Chip makers that run 200 mm wafers need to anneal them in hydrogen, in large batches, with no one touching a wafer. They need a vertical diffusion furnace that takes in cassettes, stores them, fills and empties its own boat, and makes its exhaust safe. It stands in a clean room and runs round the clock. We expect to sell 150 a year.

Wafers follow SEMI M1 and arrive in 25-slot SEMI E1 cassettes (pitch 6.35 mm), set down 900 mm above the floor. The site provides:
- 208 V three-phase with neutral
- nitrogen and hydrogen at 0.3 MPa on 1/4 inch face seals
- up to 1,200 l/min of further nitrogen, and air at 0.5 MPa, on 10 mm hoses
- house vacuum
- 10 l/min of cooling water on 3/8 inch tube
- two 127 mm extraction ducts
- a KF40 exhaust line held 0.8 kPa below the room

The process uses up to 30 l/min of nitrogen and 10 l/min of hydrogen.

| Target | Limit |
|---|---|
| Product wafers in a batch | at least 100 |
| Loading 100 wafers whose notches are already set | at most 30 min |
| Cassettes stored, besides two at the port and two being worked | at least 16 |
| Wafer temperature | 400 to 450 °C in use, 900 °C for bake-out |
| Width x depth x height, doors shut | 1,700 x 3,000 x 3,000 mm |
| Dry mass | at most 1,500 kg |
| Hydrogen in the exhaust as it leaves | at most 1.5% in use, under 4% if the control of its flow fails open |
| Current in any line | at most 125 A |
| Works cost | at most US$170,000 |

**Design reasoning**

**What the brief asks of the machine**

A hundred product wafers need some dummy wafers at the ends of the stack, so I plan 120 slots. Sixteen stored cassettes are four full batches. The hard loads are the seal at the furnace mouth, which must hold hydrogen in, and a flow controller that sticks open.

**Fitting furnace, robot and store into 3 m**

1. *Three bays in a row.* The main unit has furnace, wafer robot and stocker bays at a pitch of 650 mm, in a frame 900 mm wide. The heater stands above the lowered boat. The load port is at the far end.

2. *Utilities across the furnace end.* A cabinet 1,500 wide and 600 deep holds the electrics below and the gas above. Standing it along the main unit's side would also fit 1,700 mm. It would then cover either the service door, through which the quartz comes out, or the panels behind which two of the lift columns are screwed. Two units also let the gas system be built and leak-tested apart.

3. *A boat pitch of 5.2 mm.* At the cassette's 6.35 mm, the stack grows by 119 x 1.15 = 137 mm. Tube and stroke each grow by that much, so the machine reaches about 2,940 mm over its signal tower, 60 mm under the limit, and needs a longer heater, tube and lift column. The closer pitch costs a fork head that changes pitch.

**Filling the boat in half an hour**

4. *Five forks.* One move takes four fork strokes (4 x 340/160 = 8.5 s), two turns of 215° at 120°/s (3.6 s) and up to two full lifts (2 x 735/300 = 4.9 s), so 17 s. A single fork needs 100 moves, or 28 min before any acceleration or cassette change. Five forks need 20 moves, about 6 min. The middle fork also slides alone, for single wafers. A stepped screw moves the inner forks 1.15 mm and the outer ones 2.3 mm. The forks are alumina, 2 mm thick, to pass between wafers.

5. *Folding cassette arms.* The aisle between the racks is 353 mm, but a hand must travel 580 mm in all. A plain slide of that stroke cannot stand in the aisle. Two links of 179.4 mm fold inside it, and 64- and 32-tooth pulleys keep the hand straight and square.

**Closing the mouth on hydrogen**

6. *A sprung cap.* Four springs of 26 N/mm, preloaded by 8 mm, push with at least 832 N. Cap, pedestal, boat and wafers weigh about 30 kg, which leaves at least 530 N for the seal. The hollow O-ring needs an estimated 360 N. A relief valve on the exhaust opens at 1.2 kPa, which pushes the cap down with only 1,200 x 0.073 m² = 88 N.

7. *A 5 mm lead on the boat's screw.* The last 2 mm of travel raise the spring load to 1,040 N. With about 12 kg of arm, cheeks, saddle and guide blocks, the drive needs about 1,160 N. The 400 W motor gives 1.27 x 2π x 0.9/0.005 = 1,430 N. The 20 mm lead of the two faster lifts would give a quarter of that.

8. *Stroke 1,032 mm.* Pedestal and boat stand 933 mm high. The lowered boat therefore leaves 100 mm under the mouth, where a stainless shutter swings in.

9. *Water behind the O-rings.* The manifold is 316L, turned from a forged ring, with a water ring behind each of its two seals. The quartz flange lies on 0.5 mm of PTFE, and its clamp presses it only through a third O-ring.

**Even heat over the stack**

10. *Four zones of 6 kW.* Each coil has 2.4 ohms on 120 V. Together they heat 842 mm, which reaches 100 mm below the wafers and 123 mm above. Three zones would load the lines evenly at the same total power, but give less control at the ends. With four, one line carries two zones, so with all of them on, 100 - 50 = 50 A return through the neutral. The earth-leakage breaker therefore has four poles and takes in the neutral: a three-pole one would take those 50 A for leakage, and trip.

11. *Quartz tube, silicon carbide boat.* The tube has a 270 mm bore and a 5 mm wall. The injector stands 6 mm clear of the pedestal. Silicon carbide is about five times as stiff as quartz, which suits slender rods with 120 slots.

**Hydrogen that leaves, and hydrogen that leaks**

12. *Dilution.* A burner would put a flame, an igniter and flame proving beside the gas cabinet. Instead, 1,000 l/min of nitrogen joins the exhaust in a trap, and a switch set at 900 l/min proves it. The price is 60 m³ of nitrogen an hour.

13. *One flow controller type.* All four are 30 l/min units, which serves the cost aim. A hydrogen controller driven to full scale then passes 30 l/min, and the dilution is sized for that. One stuck wide open could pass more, so the trim valve after it must be set to hold the flow to 30 l/min.

14. *Safe without power or air.* The purge stick's valves are normally open and the other sticks' are normally closed. Gas doors, draught, dilution, oxygen, cap position and two hydrogen detectors must all agree before hydrogen flows. An extracted hood encloses the manifold's gas joints.

**Making it at 150 a year**

- *Frames:* sawn square and rectangular steel tube, welded and powder coated. Members that take screws have 5 mm walls, so they are tapped directly.
- *Skins, doors, covers:* mostly 1.5 mm steel, laser cut or punched, and folded where they need stiffness. At this volume dedicated dies would not pay. Flat patterns and simple bends are what this asks of the shapes.
- *Heat shields, lift covers, rack walls:* stainless, mirror polished.
- *Columns, saddles, links:* 6061 plate, milled and anodised, with seats reached from few sides.
- *Gas lines:* electropolished 316L tube, bent and orbitally welded.
- *Quartz, carbide and alumina:* worked by glass, firing and grinding shops.
- *Bought:* guides, ball screws, motors, valves, flow controllers, fan filters, instruments, hinges and latches. The three lifts share one motor, coupling, guide size and set of screw supports, which also serves the cost aim.

**Order of assembly**

1. Weld and coat the frames. Bolt the gas cabinet onto the control cabinet and the main frame behind them.
2. Fit the boat elevator, seal cap, robot lift and wafer robot.
3. Lower the heater onto its deck. Raise the manifold with its tube from below, then fit hood, shutter, pedestal and boat.
4. Fit the rear rack, aligner, cassette lift and arms, then the front shelves.
5. Mount the tested gas panel; join gas, water and exhaust.
6. Fit and wire the electrics, hang the doors, close the skins. Prove the interlocks on nitrogen.

**Check against the brief**

| Target | Verdict |
|---|---|
| 100 product wafers | Met: 120 slots |
| Loading in 30 min | To be tested; about 6 min of pure motion, plus cassette changes |
| 16 stored cassettes | Met: 18, besides two at the port and two on the swivels |
| 400 to 450 °C, 900 °C bake-out | To be tested; the four-pole breaker counts the neutral too, so with all zones on it sees 50 - 50 = 0 A of leakage from them and stays in |
| 1,700 x 3,000 x 3,000 mm | Met: 1,500 x 2,662 x 2,665, over pocket, stop button and signal tower |
| 1,500 kg | Met by estimate: 1,300 kg dry |
| Hydrogen 1.5% / under 4% | In use met, at the switch's limit: 10/910 = 1.1%. Failed open to be tested: 30/930 = 3.2% if the trim valve holds the flow to 30 l/min |
| 125 A | Met: about 105 A in the worst line, two 50 A zones and 5 A of controls |
| US$170,000 | Not costed: parts and hours have to be priced before release; served by folded sheet, shared lift parts and one flow controller type |
| 150 a year | To be tested in the first batches |
| Clean room, round the clock | Not shown: particles at the wafers have to be counted, and the life of belts, lift screws and moving cables worked out and proved by a long run |
| Site connections, cassettes, port height | Met: port shelf at 900 mm, 25 slots at 6.35 mm, 1/4 inch face seals, 10 mm hoses, 3/8 inch water tube, 127 mm collars, KF40 flange; the water flow through rings and heater coils in series is to be tested |

**Weak spots I accept**

- Wafers that need notch alignment go singly and take far longer than the 30 min case.
- The lines are loaded unevenly.
- The elevator's cheeks, arm and saddle are reamed together and must stay a set.
- Large sheets do not fit a tumbler, so their edges need brushing by hand.
- The manifold is slow to machine.
- At 1,000 l/min the exhaust riser uses an estimated 0.7 kPa of the site's 0.8 kPa, which is a thin margin.
- After an emergency stop, the incoming terminals and the safety relay's own fused supply stay live.

One weak spot I do not accept. The oxygen analyser is shut off while hydrogen flows and holds its last sample, so air drawn in past a worn seal would go unseen in hot hydrogen. The need for a watch on that air is missed. Before release, an oxygen sensor that works in hydrogen must watch the undiluted exhaust throughout the anneal, and shut off the hydrogen and start the purge. Its type, its place and its trip level have still to be worked out, and a trial must show how much of the oxygen burns to water in the tube before it gets there. The model doesn't have this sensor.

design.py (build123d, millimetres) builds the pieces and their assembly, and ends with product, the parts list, where each made piece names the folder of its shop programs. Part 1 of 14:

FILE: design.py
"""Vertical diffusion furnace for 200 mm wafers: the utility unit (gas cabinet on a control cabinet) in front, the main unit behind it."""
import math
from functools import cache
from typing import NamedTuple

from build123d import *


UP, DOWN, LEFT, RIGHT, FRONT, BACK = (0, 0, 1), (0, 0, -1), (-1, 0, 0), (1, 0, 0), (0, -1, 0), (0, 1, 0)
CUT = Mode.SUBTRACT
PITCH = {2.5: 0.45, 3: 0.5, 4: 0.7, 5: 0.8, 6: 1, 8: 1.25, 10: 1.5, 12: 1.75}  # ISO coarse threads
CLEAR = {2.5: 2.9, 3: 3.4, 4: 4.5, 4.8: 5.5, 5: 5.5, 6: 6.6, 8: 9}  # clearance drills
SINK = {2.5: 5.5, 3: 6.5, 4: 8, 5: 10, 6: 11, 8: 14}  # counterbores
TIGHT = 0.02  # interference of a press fit
BOND = 0.02  # play of a seat that takes retaining compound


class Room(NamedTuple):
    """The box that a piece or a feature fills. A piece's origin is the low corner of its room."""
    x0: float
    x1: float
    y0: float
    y1: float
    z0: float
    z1: float

    @property
    def at(self):
        return Pos(self.x0, self.y0, self.z0)

    @property
    def size(self):
        return (self.x1 - self.x0, self.y1 - self.y0, self.z1 - self.z0)

    @property
    def mid(self):
        return Vector(self.x0 + self.x1, self.y0 + self.y1, self.z0 + self.z1) / 2

    def grown(self, x=0, y=0, z=0):
        return Room(self.x0 - x, self.x1 + x, self.y0 - y, self.y1 + y, self.z0 - z, self.z1 + z)

    def but(self, **faces):
        return self._replace(**faces)


class Screws(NamedTuple):
    """A pattern of like screws: where their heads sit, and the grip that they pass before the thread."""
    standard: str
    m: float
    length: float
    grip: float
    places: list

    @property
    def name(self):
        return f"{self.standard} {'' if self.standard == 'TAPPING' else 'M'}{self.m}x{self.length}"

    @property
    def piece(self):
        return self.name.replace(self.standard, {CAP: "Cap screw", BUTTON: "Button screw", PAN: "Pan screw", TAPPING: "Tapping screw"}[self.standard])

    def repeated(self, frames):
        return self._replace(places=on(frames, *self.places))

    def within(self, room):
        return self._replace(places=[place for place in self.places if room.x0 < place.position.X < room.x1])


CAP, BUTTON, PAN, TAPPING = "ISO4762", "ISO7380", "ISO7045", "TAPPING"


def facing(way, x, y, z):
    """A place whose z axis points that way; on a wall its y axis points up."""
    return Location(Plane((x, y, z), x_dir=RIGHT if way[2] else (-way[1], way[0], 0), z_dir=way))


def screws(standard, m, length, grip, way, xs, ys, zs):
    """Screws at every crossing of these coordinates."""
    xs, ys, zs = (v if isinstance(v, (list, tuple)) else [v] for v in (xs, ys, zs))
    return Screws(standard, m, length, grip, [facing(way, x, y, z) for x in xs for y in ys for z in zs])


def bolt_circle(standard, m, length, grip, way, centre, circle, count, start=45):
    return Screws(standard, m, length, grip, [facing(way, *centre) * Rot(Z=start + 360 * k / count) * Pos(circle / 2, 0) for k in range(count)])


def on(frames, *places):
    """These places in each of the frames."""
    return [frame * place for frame in frames for place in places]


def pair(middle, apart):
    return (middle - apart / 2, middle + apart / 2)


def row(first, pitch, count):
    return [first + k * pitch for k in range(count)]


def centred(wide, high, z0, z1, x=0, y=0):
    return Room(*pair(x, wide), *pair(y, high), z0, z1)


def shifts(xs=(0,), ys=(0,), zs=(0,)):
    return [Pos(x, y, z) for x in xs for y in ys for z in zs]


def swung(x, y, angle):
    """A turn about the upright through x, y."""
    return Pos(x, y) * Rot(Z=angle) * Pos(-x, -y)


def sin(angle):
    return math.sin(math.radians(angle))


def cos(angle):
    return math.cos(math.radians(angle))


# Stock
THIN, SKIN, SHEET, STOUT, STRAP = 1.21, 1.52, 1.9, 2.28, 3.04  # sheet gauges
PLATE_5, PLATE_6, PLATE_8, PLATE_10, PLATE_13, PLATE_16, PLATE_19 = 4.76, 6.35, 7.94, 9.53, 12.7, 15.88, 19.05
PANE = 5  # polycarbonate windows
COLLARS = {SKIN: 1.2, SHEET: 1.4, STOUT: 1.7, STRAP: 2}  # height of the collar that is drawn round a thread in sheet
TAPPED_WALL = 5  # of the hollow sections that take screws

# The whole machine
WIDTH = 1500
DEPTH = 600  # of the utility unit
BASE_Z, SPLIT_Z, TOP_Z = 60, 1250, 2475  # underside, seam between the cabinets, roof
X0, X1 = pair(0, WIDTH)

# Control cabinet: welded frame
POST, RAIL, WALL = 50.8, 38.1, 2.5  # posts 50.8 x 38.1, rails 38.1 square
BAY_X0, BAY_X1 = X0 + POST, 164  # the wide bay
RACK_X0, RACK_X1 = BAY_X1 + POST, X1 - POST  # the instrument bay
CONTROL_TOP = Room(X0, X1, 0, DEPTH, SPLIT_Z - SKIN, SPLIT_Z)
SILL_Z, HEAD_Z, REAR_Y = BASE_Z + RAIL, CONTROL_TOP.z0 - RAIL, DEPTH - RAIL
WALL_Y = REAR_Y - SKIN  # inner face of the back skins
SEAM_Z, FASCIA_Z, SHELF_Z = 490, 950, 545  # between the covers, under the fascia, the controllers' shelf
FOOT_PLATE = Room(X0, BAY_X0, 0, RAIL, BASE_Z, BASE_Z + PLATE_10)
CORNERS = shifts((0, WIDTH - POST), (0, REAR_Y))
CONTROL_POST = FOOT_PLATE.but(z0=FOOT_PLATE.z1, z1=CONTROL_TOP.z0)
FRONT_SILL = Room(BAY_X0, RACK_X1, SKIN, SKIN + RAIL, BASE_Z, SILL_Z)
REAR_SILL = FRONT_SILL.but(y0=REAR_Y, y1=DEPTH)
FRONT_HEADER = Room(BAY_X0, RACK_X1, 0, RAIL, HEAD_Z, CONTROL_TOP.z0)
REAR_HEADER = FRONT_HEADER.but(y0=REAR_Y, y1=DEPTH)
CONTROL_MULLION = Room(BAY_X1, RACK_X0, 0, RAIL, SILL_Z, HEAD_Z)
CONTROL_END_RAIL = Room(X0, X0 + RAIL, RAIL, REAR_Y, BASE_Z, SILL_Z)
CONTROL_SIDE = Room(X0, X0 + SKIN, RAIL, REAR_Y, SILL_Z, HEAD_Z)
SIDE_SET = WALL  # side skins stand behind the tubes' corner radius
CONTROL_BACK = Room(X0 + 10, X1 - 10, WALL_Y, REAR_Y, SILL_Z, HEAD_Z)
CABLE_PORT = Room(-380, -180, WALL_Y, REAR_Y, 560, 760)  # to the main unit
CONTROL_FLOOR = Room(X0 + 10, X1 - 10, RAIL, WALL_Y, SILL_Z, SILL_Z + STOUT)
FASCIA_RAIL = Room(BAY_X0, BAY_X1, SKIN, SKIN + RAIL, FASCIA_Z - SKIN - RAIL, FASCIA_Z - SKIN)
COVER_RAIL = Room(BAY_X0, BAY_X1, SKIN, SKIN + 25.4, SEAM_Z - 25.4, SEAM_Z)
COVER_STRIP = Room(BAY_X0, BAY_X0 + 16, SKIN, SKIN + PLATE_5, SILL_Z, COVER_RAIL.z0)
FOOT_THREAD, FOOT_D, FOOT_HIGH, FOOT_STUD = 12, 60, 28, 80
FOOT = Pos(FOOT_PLATE.mid.X, FOOT_PLATE.mid.Y)
TIE_X = 475  # the main unit's lugs are bolted to the rear rails
TIE_SCREWS = screws(CAP, 5, 10, PLATE_5, BACK, (-TIE_X, TIE_X), DEPTH + PLATE_5, (REAR_SILL.mid.Z, REAR_HEADER.mid.Z))
GAS_RAIL_HIGH, GAS_WALL = 19.05, 2
STACK_SCREWS = screws(CAP, 5, 20, TAPPED_WALL + SKIN, UP, (-500, 300), (27.5, REAR_Y + 27.5), SPLIT_Z + TAPPED_WALL)  # inside the gas cabinet's sills

# Control cabinet: covers and fascia
KICK_STRIP = FRONT_SILL.but(y0=0, y1=SKIN)
KICK_SCREWS = screws(BUTTON, 5, 8, SKIN, FRONT, (-405, -190, 25, 300, 620), 0, FRONT_SILL.mid.Z)
LOWER_COVER = Room(BAY_X0 + 1, BAY_X1 - 1, 0, SKIN, SILL_Z + 1, SEAM_Z - 1)
COVER_SCREW_X = (BAY_X0 + 8, BAY_X1 - 8)
COVER_SCREWS = screws(BUTTON, 4, 8, SKIN, FRONT, COVER_SCREW_X, 0, (115, 305, COVER_RAIL.mid.Z))
UPPER_COVER = Room(BAY_X0 + 2, BAY_X1 - 2, 0, 24, SEAM_Z, FASCIA_RAIL.z0 - 1)
PULL_W, PULL_H, PULL_RIM, PULL_DEEP = 117, 54, 9, 13
PULLS = [*(facing(FRONT, x, 0, 702) for x in pair(UPPER_COVER.mid.X, 446)), facing(FRONT, LOWER_COVER.mid.X, 0, 293)]
CATCH = Room(-540, -495, SKIN, 32, FASCIA_RAIL.z0 - 13, FASCIA_RAIL.z0)  # magnets for the upper cover
CATCHES = shifts((0, 500))
POT_D, POT_HIGH, POT_MAGNETS = 13, 4.5, shifts(pair(UPPER_COVER.mid.X, 700), (COVER_RAIL.mid.Y,), (SEAM_Z,))  # flush in the rail, they keep the cover's foot from sliding
POT_SEAT = POT_D + 0.1
CATCH_SCREWS = screws(CAP, 3, 12, 8, DOWN, pair(CATCH.mid.X, 30), CATCH.mid.Y, CATCH.z1 - 8)
FILTER_SIZE, FILTER_RIM = 190, 20
FILTER = facing(FRONT, -590, 0, 196)
FAN_PLATE = Room(BAY_X0, -595, 0, SHEET, FASCIA_Z, HEAD_Z)
FAN, FAN_DEEP, FAN_HOLES, FAN_BORE, FAN_HUB = 80, 25, 71.5, 76.4, 40
FANS = [facing(FRONT, FAN_PLATE.mid.X, 0, z) for z in row(FAN_PLATE.mid.Z - 87, 87, 3)]
GUARD_WIRE = 1.6
FAN_SCREWS = screws(TAPPING, 4.8, 13, GUARD_WIRE + SHEET, UP, pair(0, FAN_HOLES), pair(0, FAN_HOLES), GUARD_WIRE)
DOOR_DEEP, DOOR_GAP = 20, 4
ANALYSER_PLATE = Room(FAN_PLATE.x1 + 1, -274, 0, DOOR_DEEP, FASCIA_Z, HEAD_Z)
ANALYSER = facing(FRONT, -436, 0, ANALYSER_PLATE.mid.Z)
ANALYSER_FLANGE, ANALYSER_FACE, ANALYSER_CASE = centred(276, 234, 0, 3), centred(214, 234, 3, 12), centred(210, 222, -250, 0)
ANALYSER_DISPLAY = centred(100, 44, 10, 12.5, -12, 73)
ANALYSER_CAP = Pos(-13, -45, ANALYSER_FACE.z1)
ANALYSER_SCREWS = screws(BUTTON, 4, 8, 3, UP, pair(0, 256), pair(0, 210), 3)
FASCIA_SHELF = Room(BAY_X0 + 1, BAY_X1 - 1, 0, 300, FASCIA_RAIL.z0 + 1, FASCIA_Z)
FASCIA_SCREWS = screws(BUTTON, 4, 8, SKIN, FRONT, row(FASCIA_RAIL.mid.X - 320, 320, 3), 0, FASCIA_RAIL.mid.Z)
CONTROLLER_SHELF = Room(BAY_X0 + 2, BAY_X1 - 2, 172, 440, SHELF_Z - 40, SHELF_Z)
SHELF_BEARER = Room(BAY_X0 - 18, BAY_X0 - 18 + RAIL, RAIL, WALL_Y, SHELF_Z - STOUT - PLATE_10, SHELF_Z - STOUT)
BEARERS = [Pos(), swung(CONTROLLER_SHELF.mid.X, SHELF_BEARER.mid.Y, 180)]
SHELF_SCREW_SPAN = 200
SHELF_SCREWS = screws(BUTTON, 4, 8, STOUT, UP, BAY_X0 + 10, pair(SHELF_BEARER.mid.Y, SHELF_SCREW_SPAN), SHELF_Z)

# Hinges, latches and stops of all doors
HINGE_D, HINGE_LONG, HINGE_PIN, HINGE_LIFT = 10, 50, 5, 15  # lift-off flag hinge, welded
HINGE_OUT = 4.5  # its axis before the door's face
DOOR_SWING = {"monitor": 165, "instrument": 175, "left gas": 118, "right gas": 165, "service": 175, "port": 185}  # until each meets its neighbour
LATCH_TRAVEL, LATCH_BITE, LATCH_DEEP, LATCH_PLAY, TONGUE_SEAT = 10, 5, 14, 0.35, 22
LATCH_RIB, TONGUE_RAMP = 6, LATCH_BITE + 0.5
STOP_W, STOP_H = 50, 36  # tab behind a door's edge
DOOR_SEAL_W, DOOR_SEAL_THICK, DOOR_SEAL_SQUEEZE = 10, 7, 2.5  # foam strip behind a door's rim, squeezed 30% still when the latches' play is taken up
SWITCH = centred(36, 14, 0, 16, y=26)  # stands on the tab, inside the shut door, 2.5 from its skin; its head turns to look sideways
SWITCH_SCREWS = screws(CAP, 3, 12, 8, UP, pair(0, 22), SWITCH.mid.Y, 8)


class Latch(NamedTuple):
    """A flush slide latch: its face, the rim round its cut-out, and how far its keeper's edge lies beside its middle and behind the door's face."""
    wide: float
    high: float
    rim: float
    reach: float
    grip: float
    rivets: float = 0  # their heads, in the rim's corners


def tongue_screws(latch):
    return screws(CAP, 4, 12, PLATE_6, DOWN, pair(0, 12), 0, -latch.grip - LATCH_PLAY - PLATE_6)


# Monitor door
MONITOR_DOOR = Room(ANALYSER_PLATE.x1 + 6, BAY_X1 - DOOR_GAP, 0, DOOR_DEEP, FASCIA_Z + DOOR_GAP, HEAD_Z - DOOR_GAP)
MONITOR_HINGES = [Pos(BAY_X1 - DOOR_GAP / 2, -HINGE_OUT, z) for z in pair(MONITOR_DOOR.mid.Z, 180)]
MONITOR_LATCH = Latch(28, 110, 2, 36, DOOR_DEEP)
MONITOR_LATCH_AT = facing(FRONT, ANALYSER_PLATE.x1 + MONITOR_LATCH.reach, 0, MONITOR_DOOR.mid.Z) * Rot(Z=180)
METER_BEZEL, METER_CUT = centred(48, 24, 0, 4), centred(45, 22.2, -60, 0)  # IEC 61554, 48 x 24
METERS = [facing(FRONT, x, 0, z) for z in row(1144, -44, 4) for x in (-172, -92)]
ALARM = facing(FRONT, 40, 0, MONITOR_DOOR.mid.Z)
ALARM_BEZEL, ALARM_CUT, ALARM_PITCH = centred(184, 126, 0, 4), centred(176, 118, -110, 0), 42
ALARM_CHANNELS = row(-1.5 * ALARM_PITCH, ALARM_PITCH, 4)
ALARM_SCALE = centred(14, 50, 7, 8.5, y=28)

# Instrument door and the rack behind it
INSTRUMENT_DOOR = Room(RACK_X0, RACK_X1, 0, DOOR_DEEP, SILL_Z, HEAD_Z).grown(x=-DOOR_GAP, z=-DOOR_GAP)
INSTRUMENT_LIGHT = Room(*pair(INSTRUMENT_DOOR.mid.X, 402), 0, SKIN, 784, 1176)
PANE_LAP = 14
INSTRUMENT_PANE = INSTRUMENT_LIGHT.grown(x=PANE_LAP, z=PANE_LAP).but(y0=SKIN, y1=SKIN + PANE)
INSTRUMENT_HINGES = [Pos(RACK_X0 + DOOR_GAP / 2, -HINGE_OUT, z) for z in row(INSTRUMENT_DOOR.mid.Z - 440, 440, 3)]
INSTRUMENT_LATCH = Latch(68, 92, 8, 84, RAIL)
INSTRUMENT_LATCH_AT = facing(FRONT, RACK_X1 - INSTRUMENT_LATCH.reach, 0, 676)
RACK_Y = 62  # face of the rack panels
RACK_ANGLE = Room(RACK_X0 - STOUT, RACK_X0 + 24, RAIL, RACK_Y + SKIN + STOUT, 180, 1200)
TONGUE_NOTCH = RACK_ANGLE.but(y0=RAIL - 5, y1=RAIL + 12, z0=RACK_ANGLE.mid.Z - 35, z1=RACK_ANGLE.mid.Z + 35)
RACK_SIDES = [Pos(), Pos(INSTRUMENT_DOOR.mid.X, 0, RACK_ANGLE.mid.Z) * Rot(Y=180) * Pos(-INSTRUMENT_DOOR.mid.X, 0, -RACK_ANGLE.mid.Z)]
RACK_PANEL = Room(RACK_X0 + 4, RACK_X1 - 4, RACK_Y, RACK_Y + SKIN, 745, 1199)
RACK_SEAM, RACK_SEAM_Z = RACK_PANEL.grown(x=-30).but(z0=-1, z1=1), (936, 1077)  # the seams of the two blanks over the instruments
RACK_EYE, RACK_EYE_D = facing(FRONT, 300, RACK_Y, 1140), 7
RACK_SCREW_X, RACK_SCREW_Z = (RACK_X0 + 13, RACK_X1 - 13), (760, 920, 1002, 1134)
RACK_SCREWS = screws(BUTTON, 4, 8, SKIN, FRONT, RACK_SCREW_X, RACK_Y, RACK_SCREW_Z)
RACK_PANEL_SCREWS = screws(BUTTON, 4, 8, SKIN, FRONT, RACK_SCREW_X, RACK_Y, RACK_SCREW_Z[::3])
DEAD_FRONT = RACK_PANEL.grown(x=-2.5).but(y1=RACK_Y + 14, z0=CONTROL_FLOOR.z1 + 2, z1=RACK_PANEL.z0 - 1)  # screwed over the power plate, so that the door opens on nothing live
EARTH_NOTCH = DEAD_FRONT.but(x0=455, x1=495, z0=SILL_Z - 10, z1=135)
DEAD_FRONT_SCREWS = screws(BUTTON, 4, 8, SKIN, FRONT, RACK_SCREW_X, RACK_Y, [2 * RACK_ANGLE.mid.Z - z for z in RACK_SCREW_Z[::3]])
TEMPERATURE_CONTROLLER, OVERHEAT_UNIT = facing(FRONT, 375, RACK_Y, 875), facing(FRONT, 578, RACK_Y, 875)
INSTRUMENT_BEZEL, INSTRUMENT_CUT = centred(192, 96, 0, 10), centred(186, 92, -180, 0)  # IEC 61554, 192 x 96
OVERHEAT_DIAL = Pos(-44, 0, INSTRUMENT_BEZEL.z1)
FLOW_READOUT = facing(FRONT, 600, RACK_Y, 790)
READOUT_BEZEL, READOUT_CUT = centred(144, 48, 0, 8), centred(138, 45, -140, 0)  # IEC 61554, 144 x 48
TEST_SOCKETS = [facing(FRONT, x, RACK_Y, 795) for x in (372, 397, 422, 447, 502)]
TEST_SOCKET_HOLE = 16
SPARE_WAYS, SPARE_HOLE = [facing(FRONT, x, RACK_Y, TEST_SOCKETS[0].position.Z) for x in row(297, 23, 3)], 6.4

# Power plate in the instrument bay
PANEL_RAIL = Room(*pair(0, 19.05), WALL_Y - 19.05, WALL_Y, 0, 970)  # carries the power plate, and the gas panel
PANEL_RAIL_HOLES = (30, 940)
POWER_PLATE = Room(RACK_X0 + 30, RACK_X1 - 30, PANEL_RAIL.y0 - STOUT, PANEL_RAIL.y0, 170, 1160)
POWER_RAILS = shifts((POWER_PLATE.x0 + 10, POWER_PLATE.x1 - 10), zs=(180,))
POWER_PLATE_SCREWS = screws(BUTTON, 5, 8, STOUT, FRONT, 0, POWER_PLATE.y0, PANEL_RAIL_HOLES)
EAR, EAR_THICK = 12, 3  # mounting ears of the electrical units


def ear_screws(body, m=4):
    return screws(BUTTON, m, 8 if m > 3 else 6, EAR_THICK, UP, 0, (body.y0 - EAR / 2, body.y1 + EAR / 2), EAR_THICK)


def on_power_plate(xs, z):
    return [facing(FRONT, x, POWER_PLATE.y0, z) for x in xs]


MAINS_X = 509  # the mains rise on the right, the drives stand on the left
BREAKER, BREAKER_AT = Room(-38, 62, -65, 65, 0, 70), on_power_plate([MAINS_X], 460)  # the handle stands over the three lines' poles, the neutral's pole to their right
CONTACTOR, CONTACTOR_AT = centred(90, 130, 0, 130), on_power_plate([MAINS_X], 715)
PROTECTOR, PROTECTOR_AT = centred(64, 90, 0, 70), on_power_plate([428], 440)
SAFETY_RELAY, SAFETY_RELAY_AT = centred(45, 100, 0, 115), on_power_plate([432], 750)
THYRISTOR, THYRISTORS = centred(70, 160, 0, 140), on_power_plate(row(330, 80, 4), 1000)
ZONE_FUSE = centred(34, 72, THYRISTOR.z1, THYRISTOR.z1 + 14, y=18)  # hinged carrier of the 22 x 58 gR fuse, 63 A, that protects each zone and its wires
MAINS_PITCH = 31
MAINS_TERMINAL, MAINS_TERMINAL_AT = centred(222, 50, 0, 45), on_power_plate([MAINS_X + MAINS_PITCH], 260)
SERVO_DRIVE, SERVO_DRIVES = centred(40, 150, 0, 170), on_power_plate(row(280, 50, 3), 740)
STEPPER_DRIVE, STEPPER_DRIVES = centred(50, 150, 0, 120), on_power_plate((278, 338), 380)
ISOLATOR_PLATE = RACK_PANEL.but(x0=MAINS_X - 50, y0=RACK_PANEL.y1 - STRAP, z0=360, z1=525)  # stays on the rack, with the handle and its padlock, when the dead front is taken off
ISOLATOR_SCREWS = screws(BUTTON, 4, 8, STRAP, FRONT, RACK_SCREW_X[1], ISOLATOR_PLATE.y0, [2 * RACK_ANGLE.mid.Z - z for z in RACK_SCREW_Z[1:3]])
ISOLATOR = facing(FRONT, MAINS_X, ISOLATOR_PLATE.y0, BREAKER_AT[0].position.Z)  # the main breaker's handle; it takes a padlock when off
ISOLATOR_BEZEL, ISOLATOR_CUT, ISOLATOR_SHAFT, BREAKER_DRIVE = centred(66, 66, 0, 12), centred(36, 36, -12, 0), 8, centred(60, 70, BREAKER.z1, BREAKER.z1 + 24)

# Supplies on the floor of the wide bay
TRANSFORMER, TRANSFORMER_AT = centred(190, 200, 0, 260), [Pos(-570, 330, CONTROL_FLOOR.z1)]
BATTERY_UNIT, BATTERY_UNIT_AT = centred(240, 180, 0, 250), [Pos(-210, 330, CONTROL_FLOOR.z1)]
DC_SUPPLY, DC_SUPPLY_AT = centred(130, 240, 0, 110), [Pos(30, 330, CONTROL_FLOOR.z1)]
SUPPLIES = ((TRANSFORMER, TRANSFORMER_AT), (BATTERY_UNIT, BATTERY_UNIT_AT), (DC_SUPPLY, DC_SUPPLY_AT))
SUPPLY_SCREWS = ear_screws(TRANSFORMER)._replace(places=[p for body, at in SUPPLIES for p in ear_screws(body).repeated(at).places])
POWER_UNITS = ((BREAKER, BREAKER_AT), (CONTACTOR, CONTACTOR_AT), (SAFETY_RELAY, SAFETY_RELAY_AT), (THYRISTOR, THYRISTORS), (MAINS_TERMINAL, MAINS_TERMINAL_AT),
               (PROTECTOR, PROTECTOR_AT), (SERVO_DRIVE, SERVO_DRIVES), (STEPPER_DRIVE, STEPPER_DRIVES))
POWER_UNIT_SCREWS = ear_screws(BREAKER)._replace(places=[p for body, at in POWER_UNITS for p in ear_screws(body).repeated(at).places])

# Controllers on the shelf
SEQUENCE_CASE = Room(-187, 138, 265, 425, SHELF_Z, 790)
INTERLOCK_CASE = Room(-525, -377, 190, 315, SHELF_Z, 771)  # less deep than wide for the brake


def case_back(case):
    return case.grown(x=-SKIN, z=-SKIN - 0.5).but(y0=case.y1 - 20)


def case_screws(case):
    places = [facing(way, x, case.y1 - 12, case.mid.Z) for way, x in ((LEFT, case.x0), (RIGHT, case.x1))]
    return Screws(BUTTON, 3, 6, SKIN, places)


def case_feet(case):
    return screws(BUTTON, 3, 6, STOUT, DOWN, (case.x0 + 25, case.x1 - 25), case.mid.Y, SHELF_Z - STOUT)


PLC, PLC_AT = centred(236, 270, 0, 120), [facing(FRONT, SEQUENCE_CASE.mid.X, SEQUENCE_CASE.y1 - SKIN, SEQUENCE_CASE.mid.Z) * Rot(Z=90)]
PLUG_WINDOW = SEQUENCE_CASE.grown(x=-32, y=-42).but(z0=SEQUENCE_CASE.z1 - SKIN)
BOARD, BOARD_R, BOARD_LIFT = centred(120, 180, 0, 1.6), 2, 8  # gas interlock board
BOARD_AT = facing(FRONT, INTERLOCK_CASE.mid.X, INTERLOCK_CASE.y1 - SKIN - BOARD_LIFT, INTERLOCK_CASE.mid.Z)
BOARD_SCREWS = screws(BUTTON, 3, 6, BOARD.z1, UP, pair(0, 108), pair(0, 168), BOARD.z1)
BOARD_POSTS = on(BOARD_SCREWS.repeated([BOARD_AT]).places, Pos(Z=-BOARD.z1 - BOARD_LIFT))
SIGNAL_SOCKET = centred(14, 42, -16, 0)
SIGNAL_SOCKETS = [facing(FRONT, x, INTERLOCK_CASE.y0, z) for x, z in ((-440, 735), (-397, 735), (-397, 660), (-397, 585))]
RELAY_PLATE = Room(-668, -552, 215, 275, SHELF_Z, 860)
RELAY_PLATE_SCREWS = screws(BUTTON, 4, 8, SHEET, UP, pair(RELAY_PLATE.mid.X, 80), 255, SHELF_Z + SHEET)
TERMINAL_STRIP, TERMINAL_STRIP_AT = centred(46, 220, 0, 26), [facing(FRONT, -580, RELAY_PLATE.y0, 695)]
FUSES = [facing(FRONT, -642, RELAY_PLATE.y0, z) for z in row(745, 23, 3)]
DUCT_WALL = 2
DUCT_FIXING = centred(12, CLEAR[4], 0, DUCT_WALL)  # slots in a duct's floor
WIRE_DUCT, WIRE_DUCT_AT = centred(808, 40, 0, 42), facing(FRONT, CONTROLLER_SHELF.mid.X, CONTROLLER_SHELF.y0, CONTROLLER_SHELF.mid.Z)
WIRE_DUCT_SCREWS = screws(BUTTON, 4, 8, DUCT_WALL, UP, pair(0, 700), 0, DUCT_WALL)
DUCT_MOUTH_X, SUPPLY_MOUTH_X = (-590, -520, -397, 105), 30  # where fingers are broken out, above and below
CROSS_DUCT, CROSS_DUCT_AT = centred(230, 40, 0, 42, y=-8), Pos(BAY_X1 - 10, SHELF_BEARER.mid.Y, SHELF_Z) * Rot(Z=90)
CROSS_DUCT_SCREWS = screws(BUTTON, 4, 8, DUCT_WALL + STOUT, UP, pair(0, SHELF_SCREW_SPAN), 0, DUCT_WALL)  # they hold the shelf as well

# Gas cabinet
GAS_X1, GAS_POST_W = 425, 25.4
GAS_ROOF = Room(X0, GAS_X1, 0, DEPTH, TOP_Z - SKIN, TOP_Z)
GAS_LEFT_SKIN = Room(X0, X0 + SKIN, 0, DEPTH, SPLIT_Z, GAS_ROOF.z0)
GAS_RIGHT_SKIN = GAS_LEFT_SKIN.but(x0=GAS_X1 - SKIN, x1=GAS_X1)
GAS_POST = Room(GAS_LEFT_SKIN.x1, GAS_LEFT_SKIN.x1 + GAS_POST_W, 0, RAIL, SPLIT_Z, GAS_ROOF.z0)
GAS_OPENING = Room(GAS_POST.x1, GAS_RIGHT_SKIN.x0 - GAS_POST_W, 0, RAIL, SPLIT_Z + GAS_RAIL_HIGH, GAS_ROOF.z0 - GAS_RAIL_HIGH)
GAS_SPAN, GAS_RISE = GAS_OPENING.x1 - GAS_POST.x0, GAS_OPENING.z1 - SPLIT_Z
GAS_SILL = GAS_OPENING.but(z0=SPLIT_Z, z1=GAS_OPENING.z0)
GAS_HEADER = GAS_OPENING.but(z0=GAS_OPENING.z1, z1=GAS_ROOF.z0)
GAS_END_RAIL = GAS_POST.but(y0=RAIL, y1=REAR_Y, z1=GAS_OPENING.z0)
GAS_BACK = Room(GAS_POST.x0, GAS_RIGHT_SKIN.x0, WALL_Y, REAR_Y, GAS_OPENING.z0, GAS_OPENING.z1)
GAS_MULLION = GAS_OPENING.but(x0=-570 - PLATE_5, x1=-570)
POST_PLUGS, PLUG_HOLE = [facing(FRONT, GAS_POST.mid.X, 0, z) for z in (1836, 2310)], 12
GAS_POSTS = [Pos(Y=REAR_Y), Pos(X=GAS_SPAN) * swung(GAS_POST.mid.X, GAS_POST.mid.Y, 180), Pos(GAS_SPAN, REAR_Y), Pos()]
COLLAR, COLLAR_D, COLLAR_WALL, COLLAR_HIGH = Pos(-346, 115, TOP_Z), 127, 2, 30  # cabinet extraction
INTAKE_SLOT, INTAKE_SLOTS = centred(150, 8, -SKIN, 0), [facing(RIGHT, GAS_X1, 440, z) for z in row(1290, 16, 7)]  # let in the air that it draws

# Cover of the pipe duct, with its pocket
DUCT_COVER = GAS_OPENING.but(x1=GAS_MULLION.x0, y1=SKIN).grown(x=-2, z=-2)
DUCT_STRAP = Room(GAS_OPENING.x0, GAS_MULLION.x0, SKIN, SKIN + PLATE_5, -25, 25)
DUCT_STRAP_Z = (1475, 2238)
DUCT_SCREWS = screws(BUTTON, 4, 8, SKIN, FRONT, pair(DUCT_COVER.mid.X, 106), 0, pair(0, 24))
POCKET = Room(*pair(DUCT_COVER.mid.X, 134), -36, 0, 1442, 1496)
POCKET_SCREWS = screws(BUTTON, 4, 8, 2 * SKIN, FRONT, pair(DUCT_COVER.mid.X, 106), -SKIN, pair(DUCT_STRAP_Z[0], 24))

# Gas doors
GAS_DOORWAY = GAS_OPENING.but(x0=GAS_MULLION.x1)
GAS_DOOR_W = (GAS_DOORWAY.size[0] - 3 * DOOR_GAP) / 2
LEFT_GAS_DOOR = Room(GAS_MULLION.x1 + DOOR_GAP, GAS_MULLION.x1 + DOOR_GAP + GAS_DOOR_W, 0, DOOR_DEEP, GAS_OPENING.z0 + 3, GAS_OPENING.z1 - 3)
RIGHT_GAS_DOOR = LEFT_GAS_DOOR.but(x0=LEFT_GAS_DOOR.x1 + DOOR_GAP, x1=GAS_OPENING.x1 - DOOR_GAP)
GAS_LIGHT, GAS_LIGHT_R, GAS_LIGHT_Z = centred(384, 364, -SKIN, 0), 22, (1716, 2176)
GAS_LIGHTS = [facing(FRONT, door.mid.X, 0, z) for door in (LEFT_GAS_DOOR, RIGHT_GAS_DOOR) for z in GAS_LIGHT_Z]
GAS_HINGE_Z = row(1398, 450, 3)
LEFT_GAS_HINGES = [Pos(LEFT_GAS_DOOR.x0 - DOOR_GAP / 2, -HINGE_OUT, z) for z in GAS_HINGE_Z]
RIGHT_GAS_HINGES = [Pos(RIGHT_GAS_DOOR.x1 + DOOR_GAP / 2, -HINGE_OUT, z) for z in GAS_HINGE_Z]
GAS_LATCH = Latch(134, 86, 9, INSTRUMENT_LATCH.reach, DOOR_DEEP, rivets=6)
GAS_LATCH_AT = facing(FRONT, RIGHT_GAS_DOOR.x0 - GAS_LATCH.reach, 0, 1416)
TAG_HOOKS = [facing(FRONT, x, 0, 1509) for x in (39, 177)]
DOOR_LIP, DOOR_LIP_Z = 12, (1470, 2370)  # a second fold stiffens each door's meeting edge; the right door's lies behind the left door, which holds it shut
SHOOT_D, SHOOT_HOLE, SHOOT_TRAVEL, SHOOT_BITE, SHOOT_INSET = 8, 8.5, 18, 6, 18  # sprung bolts
SHOOT_Y = DOOR_DEEP + STRAP + LATCH_PLAY + SHOOT_D / 2
SHOOT_SEAT = Pos(RIGHT_GAS_DOOR.x0 + SHOOT_INSET, SHOOT_Y, GAS_OPENING.z0)  # the bolt at the right door's foot drops into the sill
SHOOT_AT = SHOOT_SEAT * Pos(Z=SHOOT_TRAVEL - SHOOT_BITE)
TOP_BOLT_AT = Pos(LEFT_GAS_DOOR.x1 - SHOOT_INSET, SHOOT_Y, GAS_OPENING.z1 - STOP_H - SHOOT_TRAVEL + SHOOT_BITE) * Rot(Y=180)  # behind the left door's stop; the paddle latch draws it
SHOOT_CASE_L, SHOOT_KNOB_L, BOLT_CABLE_Z = 30, 8, (1520, 2260)

# Side box and exhaust duct
SIDE_BOX = Room(GAS_X1, X1, SKIN, 320, SPLIT_Z, 1778)
SIDE_BOX_COVER = SIDE_BOX.but(x0=GAS_X1 + 1, y0=0, y1=SKIN, z0=SPLIT_Z + 1)
SIDE_BOX_STRIP = Room(GAS_X1, X1 - SKIN, SKIN, SKIN + PLATE_6, -12, 12)
SIDE_BOX_STRIPS = shifts(zs=(SIDE_BOX.z0 + 16, SIDE_BOX.z1 - 16))
SIDE_BOX_SCREWS = screws(BUTTON, 5, 8, SKIN, FRONT, pair(SIDE_BOX.mid.X, 284), 0, 0)
STOP_BUTTON, STOP_HOLE, STOP_TRAVEL = facing(FRONT, SIDE_BOX.mid.X, 0, SIDE_BOX.mid.Z), 22.3, 4
SIDE_DUCT = Room(GAS_X1, 470, 6, 106, 1822, 2454)
DRAUGHT_SWITCH = facing(RIGHT, SIDE_DUCT.x1, SIDE_DUCT.mid.Y, 2285)
DRAUGHT_SWITCH_SCREWS = screws(CAP, 3, 8, 4, UP, 0, pair(0, 98), 4)
DRAUGHT_PIPE_X = 270  # a pipe under the roof brings the suction of the extraction collar to the switch

# Where the lines pass to the main unit
PORT_Z, FEED_X, EXHAUST_X, EXHAUST_Y = 1335, -50, 245, 200
EXHAUST_D, EXHAUST_WALL, EXHAUST_BEND = 25.4, 1.2, 76
RISER, RISER_D = Pos(GAS_X1 + 21, SIDE_DUCT.mid.Y), 38.1  # takes the exhaust and 1000 slm of dilution nitrogen with a loss of 0.7 kPa
RISER_NOTCH = 40
GAS_INLETS = [Pos(x, 85, TOP_Z) for x in row(-695, 35, 3)]
WATER_D, WATER_WALL, WATER_R, WATER_Y, WATER_TOP = 9.525, 1, 24, 546, 2400
WATER_BORE = 7.5  # of the fittings
ELBOW_TAIL = 75  # through the cabinet's back and the main unit's bulkhead
WATER_X, WATER_LOW, METER_X, METER_Y = (140, 167), (1414, 1454), (378, 336), 250
WATER_INLETS = [Pos(x, METER_Y, TOP_Z) for x in METER_X]
WATER_OUTLETS = [Pos(x, WATER_Y, WATER_TOP) for x in WATER_X]
BULKHEAD_HOLE, JAM_NUT = 15, 6  # bulkhead fittings have the face seals' thread
WATER_VALVE_L, WATER_PLUG, WATER_PLUG_D, VALVE_STEM = 125, facing(FRONT, 0, 0, -85), 16, 6  # a plug valve hangs under each inlet
WATER_VALVES, QUARTER_TURN = ("water supply valve", "water return valve"), 90
STEM_PLAY, KNOB_RANGE = 0.05, [-720, 720]  # a regulator's knob has four turns
WATER_CLAMP = Room(110, 200, WATER_Y - 9, WALL_Y, 1540, 1552.7)
WATER_CLAMP_SCREWS = screws(PAN, 3, 30, WATER_CLAMP.size[1], FRONT, (120, 190), WATER_CLAMP.y0, WATER_CLAMP.mid.Z)

# Face seals, 1/4 inch: 9/16-18 thread
SEAL_THREAD, SEAL_PITCH, SEAL_BORE, SEAL_BEAD, SEAL_NOSE, SEAL_NUT, GASKET = 14.29, 1.411, 4.6, 7.85, 12.2, 19.05, 0.7
GLAND, MICRO = 28, 10  # length of a weld gland; middle to end of a weld elbow or tee
LINE_D, LINE_WALL, LINE_R = 6.35, 0.9, 14
DRAUGHT_PIPE = [(x, COLLAR.position.Y, z) for x, z in ((DRAUGHT_PIPE_X, 2400), (DRAUGHT_PIPE_X, GAS_ROOF.z0 - LINE_D / 2), (COLLAR.position.X, GAS_ROOF.z0 - LINE_D / 2), (COLLAR.position.X, TOP_Z + COLLAR_HIGH - 3))]

# Gas panel: the gas rises through four sticks; the second branches off the first
GAS_PANEL, PANEL_LIP = Room(-547, 90, 250, PANEL_RAIL.y0, 1280, 2265), 12
PANEL_Y = GAS_PANEL.y1 - SKIN
GAS_PANEL_RAILS = shifts((GAS_PANEL.x0 + 10, GAS_PANEL.x1 - 10), zs=(1290,))
GAS_PANEL_SCREWS = screws(BUTTON, 5, 8, SKIN, FRONT, 0, PANEL_Y, PANEL_RAIL_HOLES)
STICK_X, STICK_Y, STICK_BASE = (-493, -437, -380, -206), 505, 12.7
FED_X = (STICK_X[0], STICK_X[2], STICK_X[3])  # sticks with an inlet of their own
GASES = ("nitrogen", "purge", "hydrogen")  # what these carry
PURGE_X, PROCESS_X = STICK_X[2:3], STICK_X[:2] + STICK_X[3:]  # without air or power the purge stick's valves open and the others shut
HAND_VALVE_Z = 1370  # each part's inlet bead, and its length from bead to bead
HAND_VALVE_L, FILTER_L, REGULATOR_L, TRANSDUCER_L, MFC_L, TRIM_VALVE_L, AIR_VALVE_L, CHECK_VALVE_L = 66, 104, 78, 94, 124, 80, 91, 56
FILTER_Z = HAND_VALVE_Z + HAND_VALVE_L + GASKET
REGULATOR_Z = FILTER_Z + FILTER_L + GASKET
TRANSDUCER_Z = REGULATOR_Z + REGULATOR_L + GASKET
MFC_Z = TRANSDUCER_Z + TRANSDUCER_L + GASKET
TRIM_VALVE_Z = MFC_Z + MFC_L + GASKET
AIR_VALVE_Z = TRIM_VALVE_Z + TRIM_VALVE_L + GASKET
OUTLET_Z = AIR_VALVE_Z + AIR_VALVE_L + GASKET
HAND_VALVE_MID, REGULATOR_MID, TRANSDUCER_MID, TRIM_VALVE_MID, AIR_VALVE_MID = 30, 38, 38, 33, 54  # body above the inlet bead
HAND_VALVE_BONNET, REGULATOR_BONNET, PURGE_BONNET = 48, 70, 72  # where the lever or the knob begins
HEADER_Z = OUTLET_Z + GLAND + MICRO
CHECK_VALVE_X = (STICK_X[2] + STICK_X[3] - CHECK_VALVE_L) / 2
MIXER_X, MIXER_Z = row(-131, 2 * MICRO, 3), 2290
FEED_Y = 640  # joint to the main unit's feed line
SUPPLY_Z, SUPPLY_LANES = 1312, (230, 212, 194)
LINE_REST = Room(-520, -180, 280, 316, GAS_PANEL.z0 + SKIN, SUPPLY_Z - LINE_D / 2)
LINE_REST_SCREWS = screws(BUTTON, 3, 6, SKIN, UP, pair(LINE_REST.mid.X, 220), LINE_REST.y1 - 7, LINE_REST.z0 + SKIN)


def on_sticks(xs, z):
    return shifts(xs, (STICK_Y,), (z,))


def on_header(way, x):
    return facing(way, x, STICK_Y, HEADER_Z)


SUPPLY_LINES = [[(*tuple(inlet.position)[:2], TOP_Z - 30 - GASKET - GLAND), (*tuple(inlet.position)[:2], SUPPLY_Z), (inlet.position.X, lane, SUPPLY_Z), (x, lane, SUPPLY_Z),
                 (x, STICK_Y, SUPPLY_Z), (x, STICK_Y, HAND_VALVE_Z - GASKET - GLAND)] for inlet, lane, x in zip(GAS_INLETS, SUPPLY_LANES, FED_X)]
BRANCH_STUB = 18
BRANCH_LINE = [(x, STICK_Y, z) for x, z in ((STICK_X[0] + BRANCH_STUB, TRANSDUCER_Z + TRANSDUCER_MID), (STICK_X[1], TRANSDUCER_Z + TRANSDUCER_MID), (STICK_X[1], MFC_Z - GASKET - GLAND))]
OUTLET_LINES = [[(x, STICK_Y, OUTLET_Z + GLAND), (x, STICK_Y, z), (to, STICK_Y, z), (to, STICK_Y, MIXER_Z - MICRO)] for x, z, to in zip(STICK_X, (2158, 2141), MIXER_X)]
HEADER_NIPPLE = CHECK_VALVE_X - GASKET - GLAND - STICK_X[2] - MICRO
CHECK_OUT_X = CHECK_VALVE_X + CHECK_VALVE_L + GASKET
HEADER_UNION_L, HEADER_UNION_BEAD = 80, 46
HEADER_LINE = [(STICK_X[3] + MICRO + HEADER_UNION_L, STICK_Y, HEADER_Z), (MIXER_X[2], STICK_Y, HEADER_Z), (MIXER_X[2], STICK_Y, MIXER_Z - MICRO)]
MIXED_LINE = [(MIXER_X[2] + MICRO, STICK_Y, MIXER_Z), (FEED_X, STICK_Y, MIXER_Z), (FEED_X, PANEL_RAIL.mid.Y, MIXER_Z), (FEED_X, PANEL_RAIL.mid.Y, PORT_Z),
              (FEED_X, FEED_Y - GLAND, PORT_Z)]  # runs down behind the panel
MALE_GLANDS = [*on_sticks(FED_X, HAND_VALVE_Z - GASKET), on_header(RIGHT, CHECK_VALVE_X - GASKET), facing(FRONT, FEED_X, FEED_Y + GASKET, PORT_Z)]
NUT_GLANDS = [*(facing(DOWN, x, STICK_Y, OUTLET_Z) for x in STICK_X), Pos(STICK_X[1], STICK_Y, MFC_Z - GASKET), on_header(LEFT, CHECK_OUT_X), facing(BACK, FEED_X, FEED_Y, PORT_Z),
              *on(GAS_INLETS, Pos(Z=-30 - GASKET))]
VALVE_BRACKETS = on_sticks(FED_X, HAND_VALVE_Z + HAND_VALVE_MID) + on_sticks(STICK_X, AIR_VALVE_Z + AIR_VALVE_MID)
MFC_BRACKETS = on_sticks(STICK_X, MFC_Z + MFC_L / 2)
BRACKET_FOOT = PANEL_Y - STICK_Y - SKIN
VALVE_SCREWS = Screws(BUTTON, 4, 8, SKIN, [facing(BACK, 9 * s, STICK_BASE + SKIN, 9 * s) for s in (-1, 1)])
MFC_SCREWS = Screws(BUTTON, 4, 8, SKIN, [facing(BACK, 9 * s, STICK_BASE + SKIN, 34.5 * s) for s in (-1, 1)])  # MFC foot: two M4, 69 along and 18 across
VALVE_FOOT_SCREWS = screws(BUTTON, 3, 6, SKIN, FRONT, 30, BRACKET_FOOT, (-9, 9))
MFC_FOOT_SCREWS = screws(BUTTON, 3, 6, SKIN, FRONT, 30, BRACKET_FOOT, (-36, 36))
LINE_CLAMP = Room(*pair(MIXER_X[1], 76), STICK_Y - 8, PANEL_Y, 2204, 2216.7)
LINE_CLAMP_SCREWS = screws(PAN, 3, 30, 27, FRONT, pair(MIXER_X[1], 64), LINE_CLAMP.y1 - 27, LINE_CLAMP.mid.Z)

# Hydrogen detector, pilot air, sampling and purge
DETECTOR_BRACKET = Room(GAS_LEFT_SKIN.x1, -535, 345, 345 + PLATE_5, 2055, 2245)
DETECTOR, DETECTOR_AT = centred(92, 150, 0, 90), [facing(FRONT, -592, DETECTOR_BRACKET.y0, DETECTOR_BRACKET.mid.Z)]
AIR_PLATE = Room(GAS_LEFT_SKIN.x1, -615, 400, 400 + PLATE_5, 1400, 1810)
AIR_REGULATOR, AIR_REGULATOR_AT = centred(40, 44, 0, 56), [facing(FRONT, -660, AIR_PLATE.y0, 1458)]
PILOT_BANK, PILOT_BANK_AT = centred(62, 152, 0, 45), [facing(FRONT, -705, AIR_PLATE.y0, 1630)]
SAMPLER, SAMPLER_AT = centred(24, 100, 0, 12), [facing(FRONT, -634, AIR_PLATE.y0, 1645)]
SAMPLER_OUT, SOCKET = 22, 10  # the sampler's axis before its plate; depth of a tube in its compression fitting
DUMP_VALVE = centred(26, 56, PILOT_BANK.z1, PILOT_BANK.z1 + 24, -17, -42)  # at a stop or an open guard it vents the last six pilots, which work the shutter and the swivels
SAMPLE_VALVE, SAMPLE_VALVE_AT = centred(50, 60, 0, 40), [Pos(-665, 295, SPLIT_Z)]  # shuts both of the analyser's hoses before hydrogen flows
AIR_SCREWS = ear_screws(SAMPLER)._replace(places=[p for body, at in ((AIR_REGULATOR, AIR_REGULATOR_AT), (PILOT_BANK, PILOT_BANK_AT), (SAMPLER, SAMPLER_AT))
                                                  for p in ear_screws(body).repeated(at).places])
EXHAUST_ELBOW, ELBOW_ARM, ELBOW_STOP = Pos(EXHAUST_X, EXHAUST_Y, PORT_Z), 46, 22
SAMPLE_LINE = [(-634, AIR_PLATE.y0 - SAMPLER_OUT, 1595 + SOCKET), (-634, AIR_PLATE.y0 - SAMPLER_OUT, 1575), (EXHAUST_X, EXHAUST_Y, 1392), (EXHAUST_X, EXHAUST_Y, PORT_Z + 36 - SOCKET)]
PURGE_STAND = Room(5, 55, 345, 395, SPLIT_Z, 1400)
PURGE_STAND_SCREWS = screws(BUTTON, 3, 6, STRAP, UP, pair(PURGE_STAND.mid.X, 30), 380, SPLIT_Z + STRAP)
PURGE_BODY, PURGE_AT = centred(44, 44, 0, 10), [facing(FRONT, PURGE_STAND.mid.X, PURGE_STAND.y0, 1360)]
PURGE_GAUGE = Pos(-80, 12, 62)

# Cooling water and exhaust
METER_BRACKET = Room(315, GAS_RIGHT_SKIN.x0, METER_Y + 17, METER_Y + 17 + PLATE_5, 1590, 1710)
WATER_METER = centred(34, 34, -80, 80)  # the water enters at the end with the valve
WATER_METERS = [Pos(x, METER_Y, METER_BRACKET.mid.Z) * Rot(Y=a) for x, a in zip(METER_X, (180, 0))]  # the supply falls through the first, the return rises through the second
WATER_METER_SCREWS = Screws(CAP, 4, 16, 10, [facing(FRONT, 11 * s, 7, 48 * s) for s in (-1, 1)])
WATER_PORT = 98  # from the meter's middle to the end of its fitting
WATER_DROP = [(0, 0, METER_BRACKET.mid.Z + WATER_PORT - SOCKET), (0, 0, TOP_Z - WATER_VALVE_L + SOCKET)]
WATER_LINES = [[(x, METER_Y, METER_BRACKET.mid.Z - WATER_PORT + SOCKET), (x, METER_Y, z), (x, WATER_Y, z), (to, WATER_Y, z), (to, WATER_Y, WATER_TOP - 30 + SOCKET)]
               for x, z, to in zip(METER_X, WATER_LOW, WATER_X)]
TRAP, TRAP_D, TRAP_HIGH, TRAP_INLET, TRAP_OUTLET = Pos(600, EXHAUST_Y, SPLIT_Z), 114, 400, 480, 1680  # in the side box
TRAP_SCREWS = screws(BUTTON, 3, 6, 3, UP, pair(TRAP.position.X, 134), EXHAUST_Y - 40, SPLIT_Z + 3)

TRAP_PIPE = [(EXHAUST_X + ELBOW_STOP, EXHAUST_Y, PORT_Z), (TRAP_INLET + 20, EXHAUST_Y, PORT_Z)]
RISER_PIPE = [(0, 0, TRAP_OUTLET - 20), (0, 0, TOP_Z)]
SLEEVE_HOSE_D, SLEEVE_HOSE_BORE = 41.5, RISER_D - 0.6
NIPPLE_D, NIPPLE_L, DILUTION_BORE = 12, 18, 9  # the trap's ports for nitrogen, for the pressure switch and for the spent sample
PRESSURE_TAP, PRESSURE_SWITCH_D = Pos(X=36), 40  # at +0.5 kPa the switch shuts off the hydrogen
RELIEF_SEAT = facing(LEFT, -TRAP_D / 2 - 8, 0, 270)  # at +1.2 kPa, before the cap lifts at 2.6, a valve opens into the extracted gas cabinet
RELIEF_D, RELIEF_L, RELIEF_BORE, RELIEF_THREAD, RELIEF_PITCH, RELIEF_SOCKET = 56, 120, 36, 41.91, 2.309, 16  # G1 1/4
FLOW_SWITCH, FLOW_SWITCH_AT = centred(28, 44, 0, 34), TRAP * Pos(Z=TRAP_HIGH + NIPPLE_L - SOCKET)  # proves the dilution
PRESSURE_SWITCH_AT = FLOW_SWITCH_AT * PRESSURE_TAP
DRIP_TRAY = Room(126, 395, 225, 556, SPLIT_Z, SPLIT_Z + 25)  # under all the cabinet's water joints
LEAK_SENSOR_D, LEAK_SENSOR_HIGH, HOSE_END_L = 26, 14, 14

# Main unit: three bays (furnace, wafer robot, stocker) with the load port at the far end
TUBE, TUBE_WALL, MAIN_W, BAY = 50.8, 3, 900, 650
INNER_X, PORT_Y = MAIN_W / 2 - TUBE, DEPTH + 3 * BAY + TUBE
MAIN_ROOF = Room(*pair(0, MAIN_W), DEPTH, PORT_Y, TOP_Z - SKIN, TOP_Z)
FLOOR_Z, DECK_Z, EAVE_Z = BASE_Z + TUBE, 1416, MAIN_ROOF.z0 - TUBE
PORT_SILL_Z, PORT_HEAD_Z = 850, 1560
LEVELS = (BASE_Z, DECK_Z - TUBE, EAVE_Z)  # undersides of the rails
MAIN_FOOT_PLATE = Room(-MAIN_W / 2, -INNER_X, DEPTH, DEPTH + TUBE, BASE_Z, BASE_Z + PLATE_10)
MAIN_POST = MAIN_FOOT_PLATE.but(z0=MAIN_FOOT_PLATE.z1, z1=MAIN_ROOF.z0)
MAIN_SIDES, BAYS = (0, MAIN_W - TUBE), row(0, BAY, 3)
MAIN_POSTS = shifts(MAIN_SIDES, row(0, BAY, 4))
SIDE_RAIL = MAIN_POST.but(y0=DEPTH + TUBE, y1=DEPTH + BAY, z0=0, z1=TUBE)
CROSS_RAIL = Room(-INNER_X, INNER_X, DEPTH, DEPTH + TUBE, 0, TUBE)
CROSS_RAILS = [*shifts(ys=row(0, BAY, 4), zs=(BASE_Z, EAVE_Z)), *shifts(ys=BAYS[:2], zs=LEVELS[1:2]), *shifts(ys=(3 * BAY,), zs=(PORT_SILL_Z - TUBE, PORT_HEAD_Z))]
RAIL_HOLE_Y, RAIL_HOLE_X, RAIL_HOLE_Z = pair(SIDE_RAIL.mid.Y, 400), pair(0, 540), pair(TUBE / 2, 26)  # all rails are drilled alike
SIDE_RAIL_HOLES = [screws(BUTTON, 5, 8, SKIN, way, x, RAIL_HOLE_Y, RAIL_HOLE_Z) for way, x in ((LEFT, SIDE_RAIL.x0 - SKIN), (RIGHT, SIDE_RAIL.x1 + SKIN))]
CROSS_RAIL_HOLES = screws(BUTTON, 5, 8, SKIN, BACK, pair(0, 700), CROSS_RAIL.y1 + SKIN, RAIL_HOLE_Z)
ROOF_SCREWS = screws(BUTTON, 5, 8, SKIN, UP, RAIL_HOLE_X, CROSS_RAIL.mid.Y, TUBE + SKIN)
ROOF_RAILS = shifts(ys=(0, 3 * BAY), zs=(EAVE_Z,))
TIE_LUG = Room(*pair(0, 2 * TIE_X - MAIN_W), -15, 15, -PLATE_5, 0)
BAY_FLOOR = Room(-INNER_X, INNER_X, SIDE_RAIL.y0, SIDE_RAIL.y1, BASE_Z - STOUT, BASE_Z).grown(12, 12)
LOWER_BULKHEAD = CROSS_RAIL.but(y0=DEPTH + TUBE_WALL, y1=DEPTH + TUBE_WALL + SKIN, z0=FLOOR_Z, z1=LEVELS[1])
UPPER_BULKHEAD = LOWER_BULKHEAD.but(z0=DECK_Z, z1=EAVE_Z)
FURNACE_Y, ROBOT_Y, RACK_Y0, SHOULDER_Y, STAGE_Y, COLUMN_Y = 935, 1382, 1765, 2185, 2345, 2310  # axes of the tube, the robot, the racked cassettes, the arms, the port's cassettes and their lift
HEATER_COLLAR = Pos(0, FURNACE_Y, TOP_Z)

# Seats of the lift columns and the side filter: x runs across the seat, y out of it
COLUMN_FACE_X = -22  # centres the cassette lift's cover in the port
SPINE_RAIL = Room(COLUMN_FACE_X - PLATE_16 - TUBE + 6, COLUMN_FACE_X - PLATE_16 + 6, SIDE_RAIL.y0 + 2 * BAY, SIDE_RAIL.y1 + 2 * BAY, 0, TUBE)
ELEVATOR_SEAT = Pos(INNER_X, FURNACE_Y) * Rot(Z=90)
ROBOT_SEAT = Pos(INNER_X - PLATE_13, MAIN_POST.mid.Y + BAY) * Rot(Z=90)
CASSETTE_SEAT = Pos(COLUMN_FACE_X - PLATE_16, COLUMN_Y) * Rot(Z=-90)
FILTER_SEAT = Pos(-INNER_X, 1445) * Rot(Z=-90)
PAD = Room(-75, 75, -PLATE_13, 0, -30, 30)
PAD_Z = (FLOOR_Z + PAD.z1, LEVELS[1] - PAD.z1, EAVE_Z - PAD.z1)
PADS = [*on([ELEVATOR_SEAT, FILTER_SEAT], *shifts(zs=PAD_Z[:2])), *on([ROBOT_SEAT], *shifts(zs=(PAD_Z[0], 1060))), *on([CASSETTE_SEAT], *shifts(zs=PAD_Z[::2]))]
PAD_SCREWS = screws(CAP, 8, 25, PLATE_13, FRONT, (-62, 62), PAD.y0, 0)

# Skins and doors of the main unit
PANEL_LAP = 24  # over the rails
OUTLET_VENT_Z, HEATER_VENT_Z = 260, 1560  # where the clean air leaves, and the heater's cooling air comes in
SIDE_PANEL = Room(SIDE_RAIL.x0 - SKIN, SIDE_RAIL.x0 + 18, SIDE_RAIL.y0 + 2, SIDE_RAIL.y1 - 2, FLOOR_Z - PANEL_LAP, EAVE_Z + PANEL_LAP)
HEATER_PANEL = SIDE_PANEL.but(z0=DECK_Z - PANEL_LAP)
SIDE_PANELS = [*shifts(ys=BAYS[1:]), *on(shifts(ys=BAYS), swung(0, SIDE_RAIL.mid.Y, 180))]
PANEL_SCREW_Z = (BASE_Z + RAIL_HOLE_Z[1], LEVELS[1] + RAIL_HOLE_Z[1], EAVE_Z + RAIL_HOLE_Z[0])
SIDE_PANEL_SCREWS = screws(BUTTON, 5, 8, SKIN, LEFT, SIDE_PANEL.x0, RAIL_HOLE_Y, PANEL_SCREW_Z[::2])
HEATER_PANEL_SCREWS = screws(BUTTON, 5, 8, SKIN, LEFT, SIDE_PANEL.x0, RAIL_HOLE_Y, PANEL_SCREW_Z[1:])
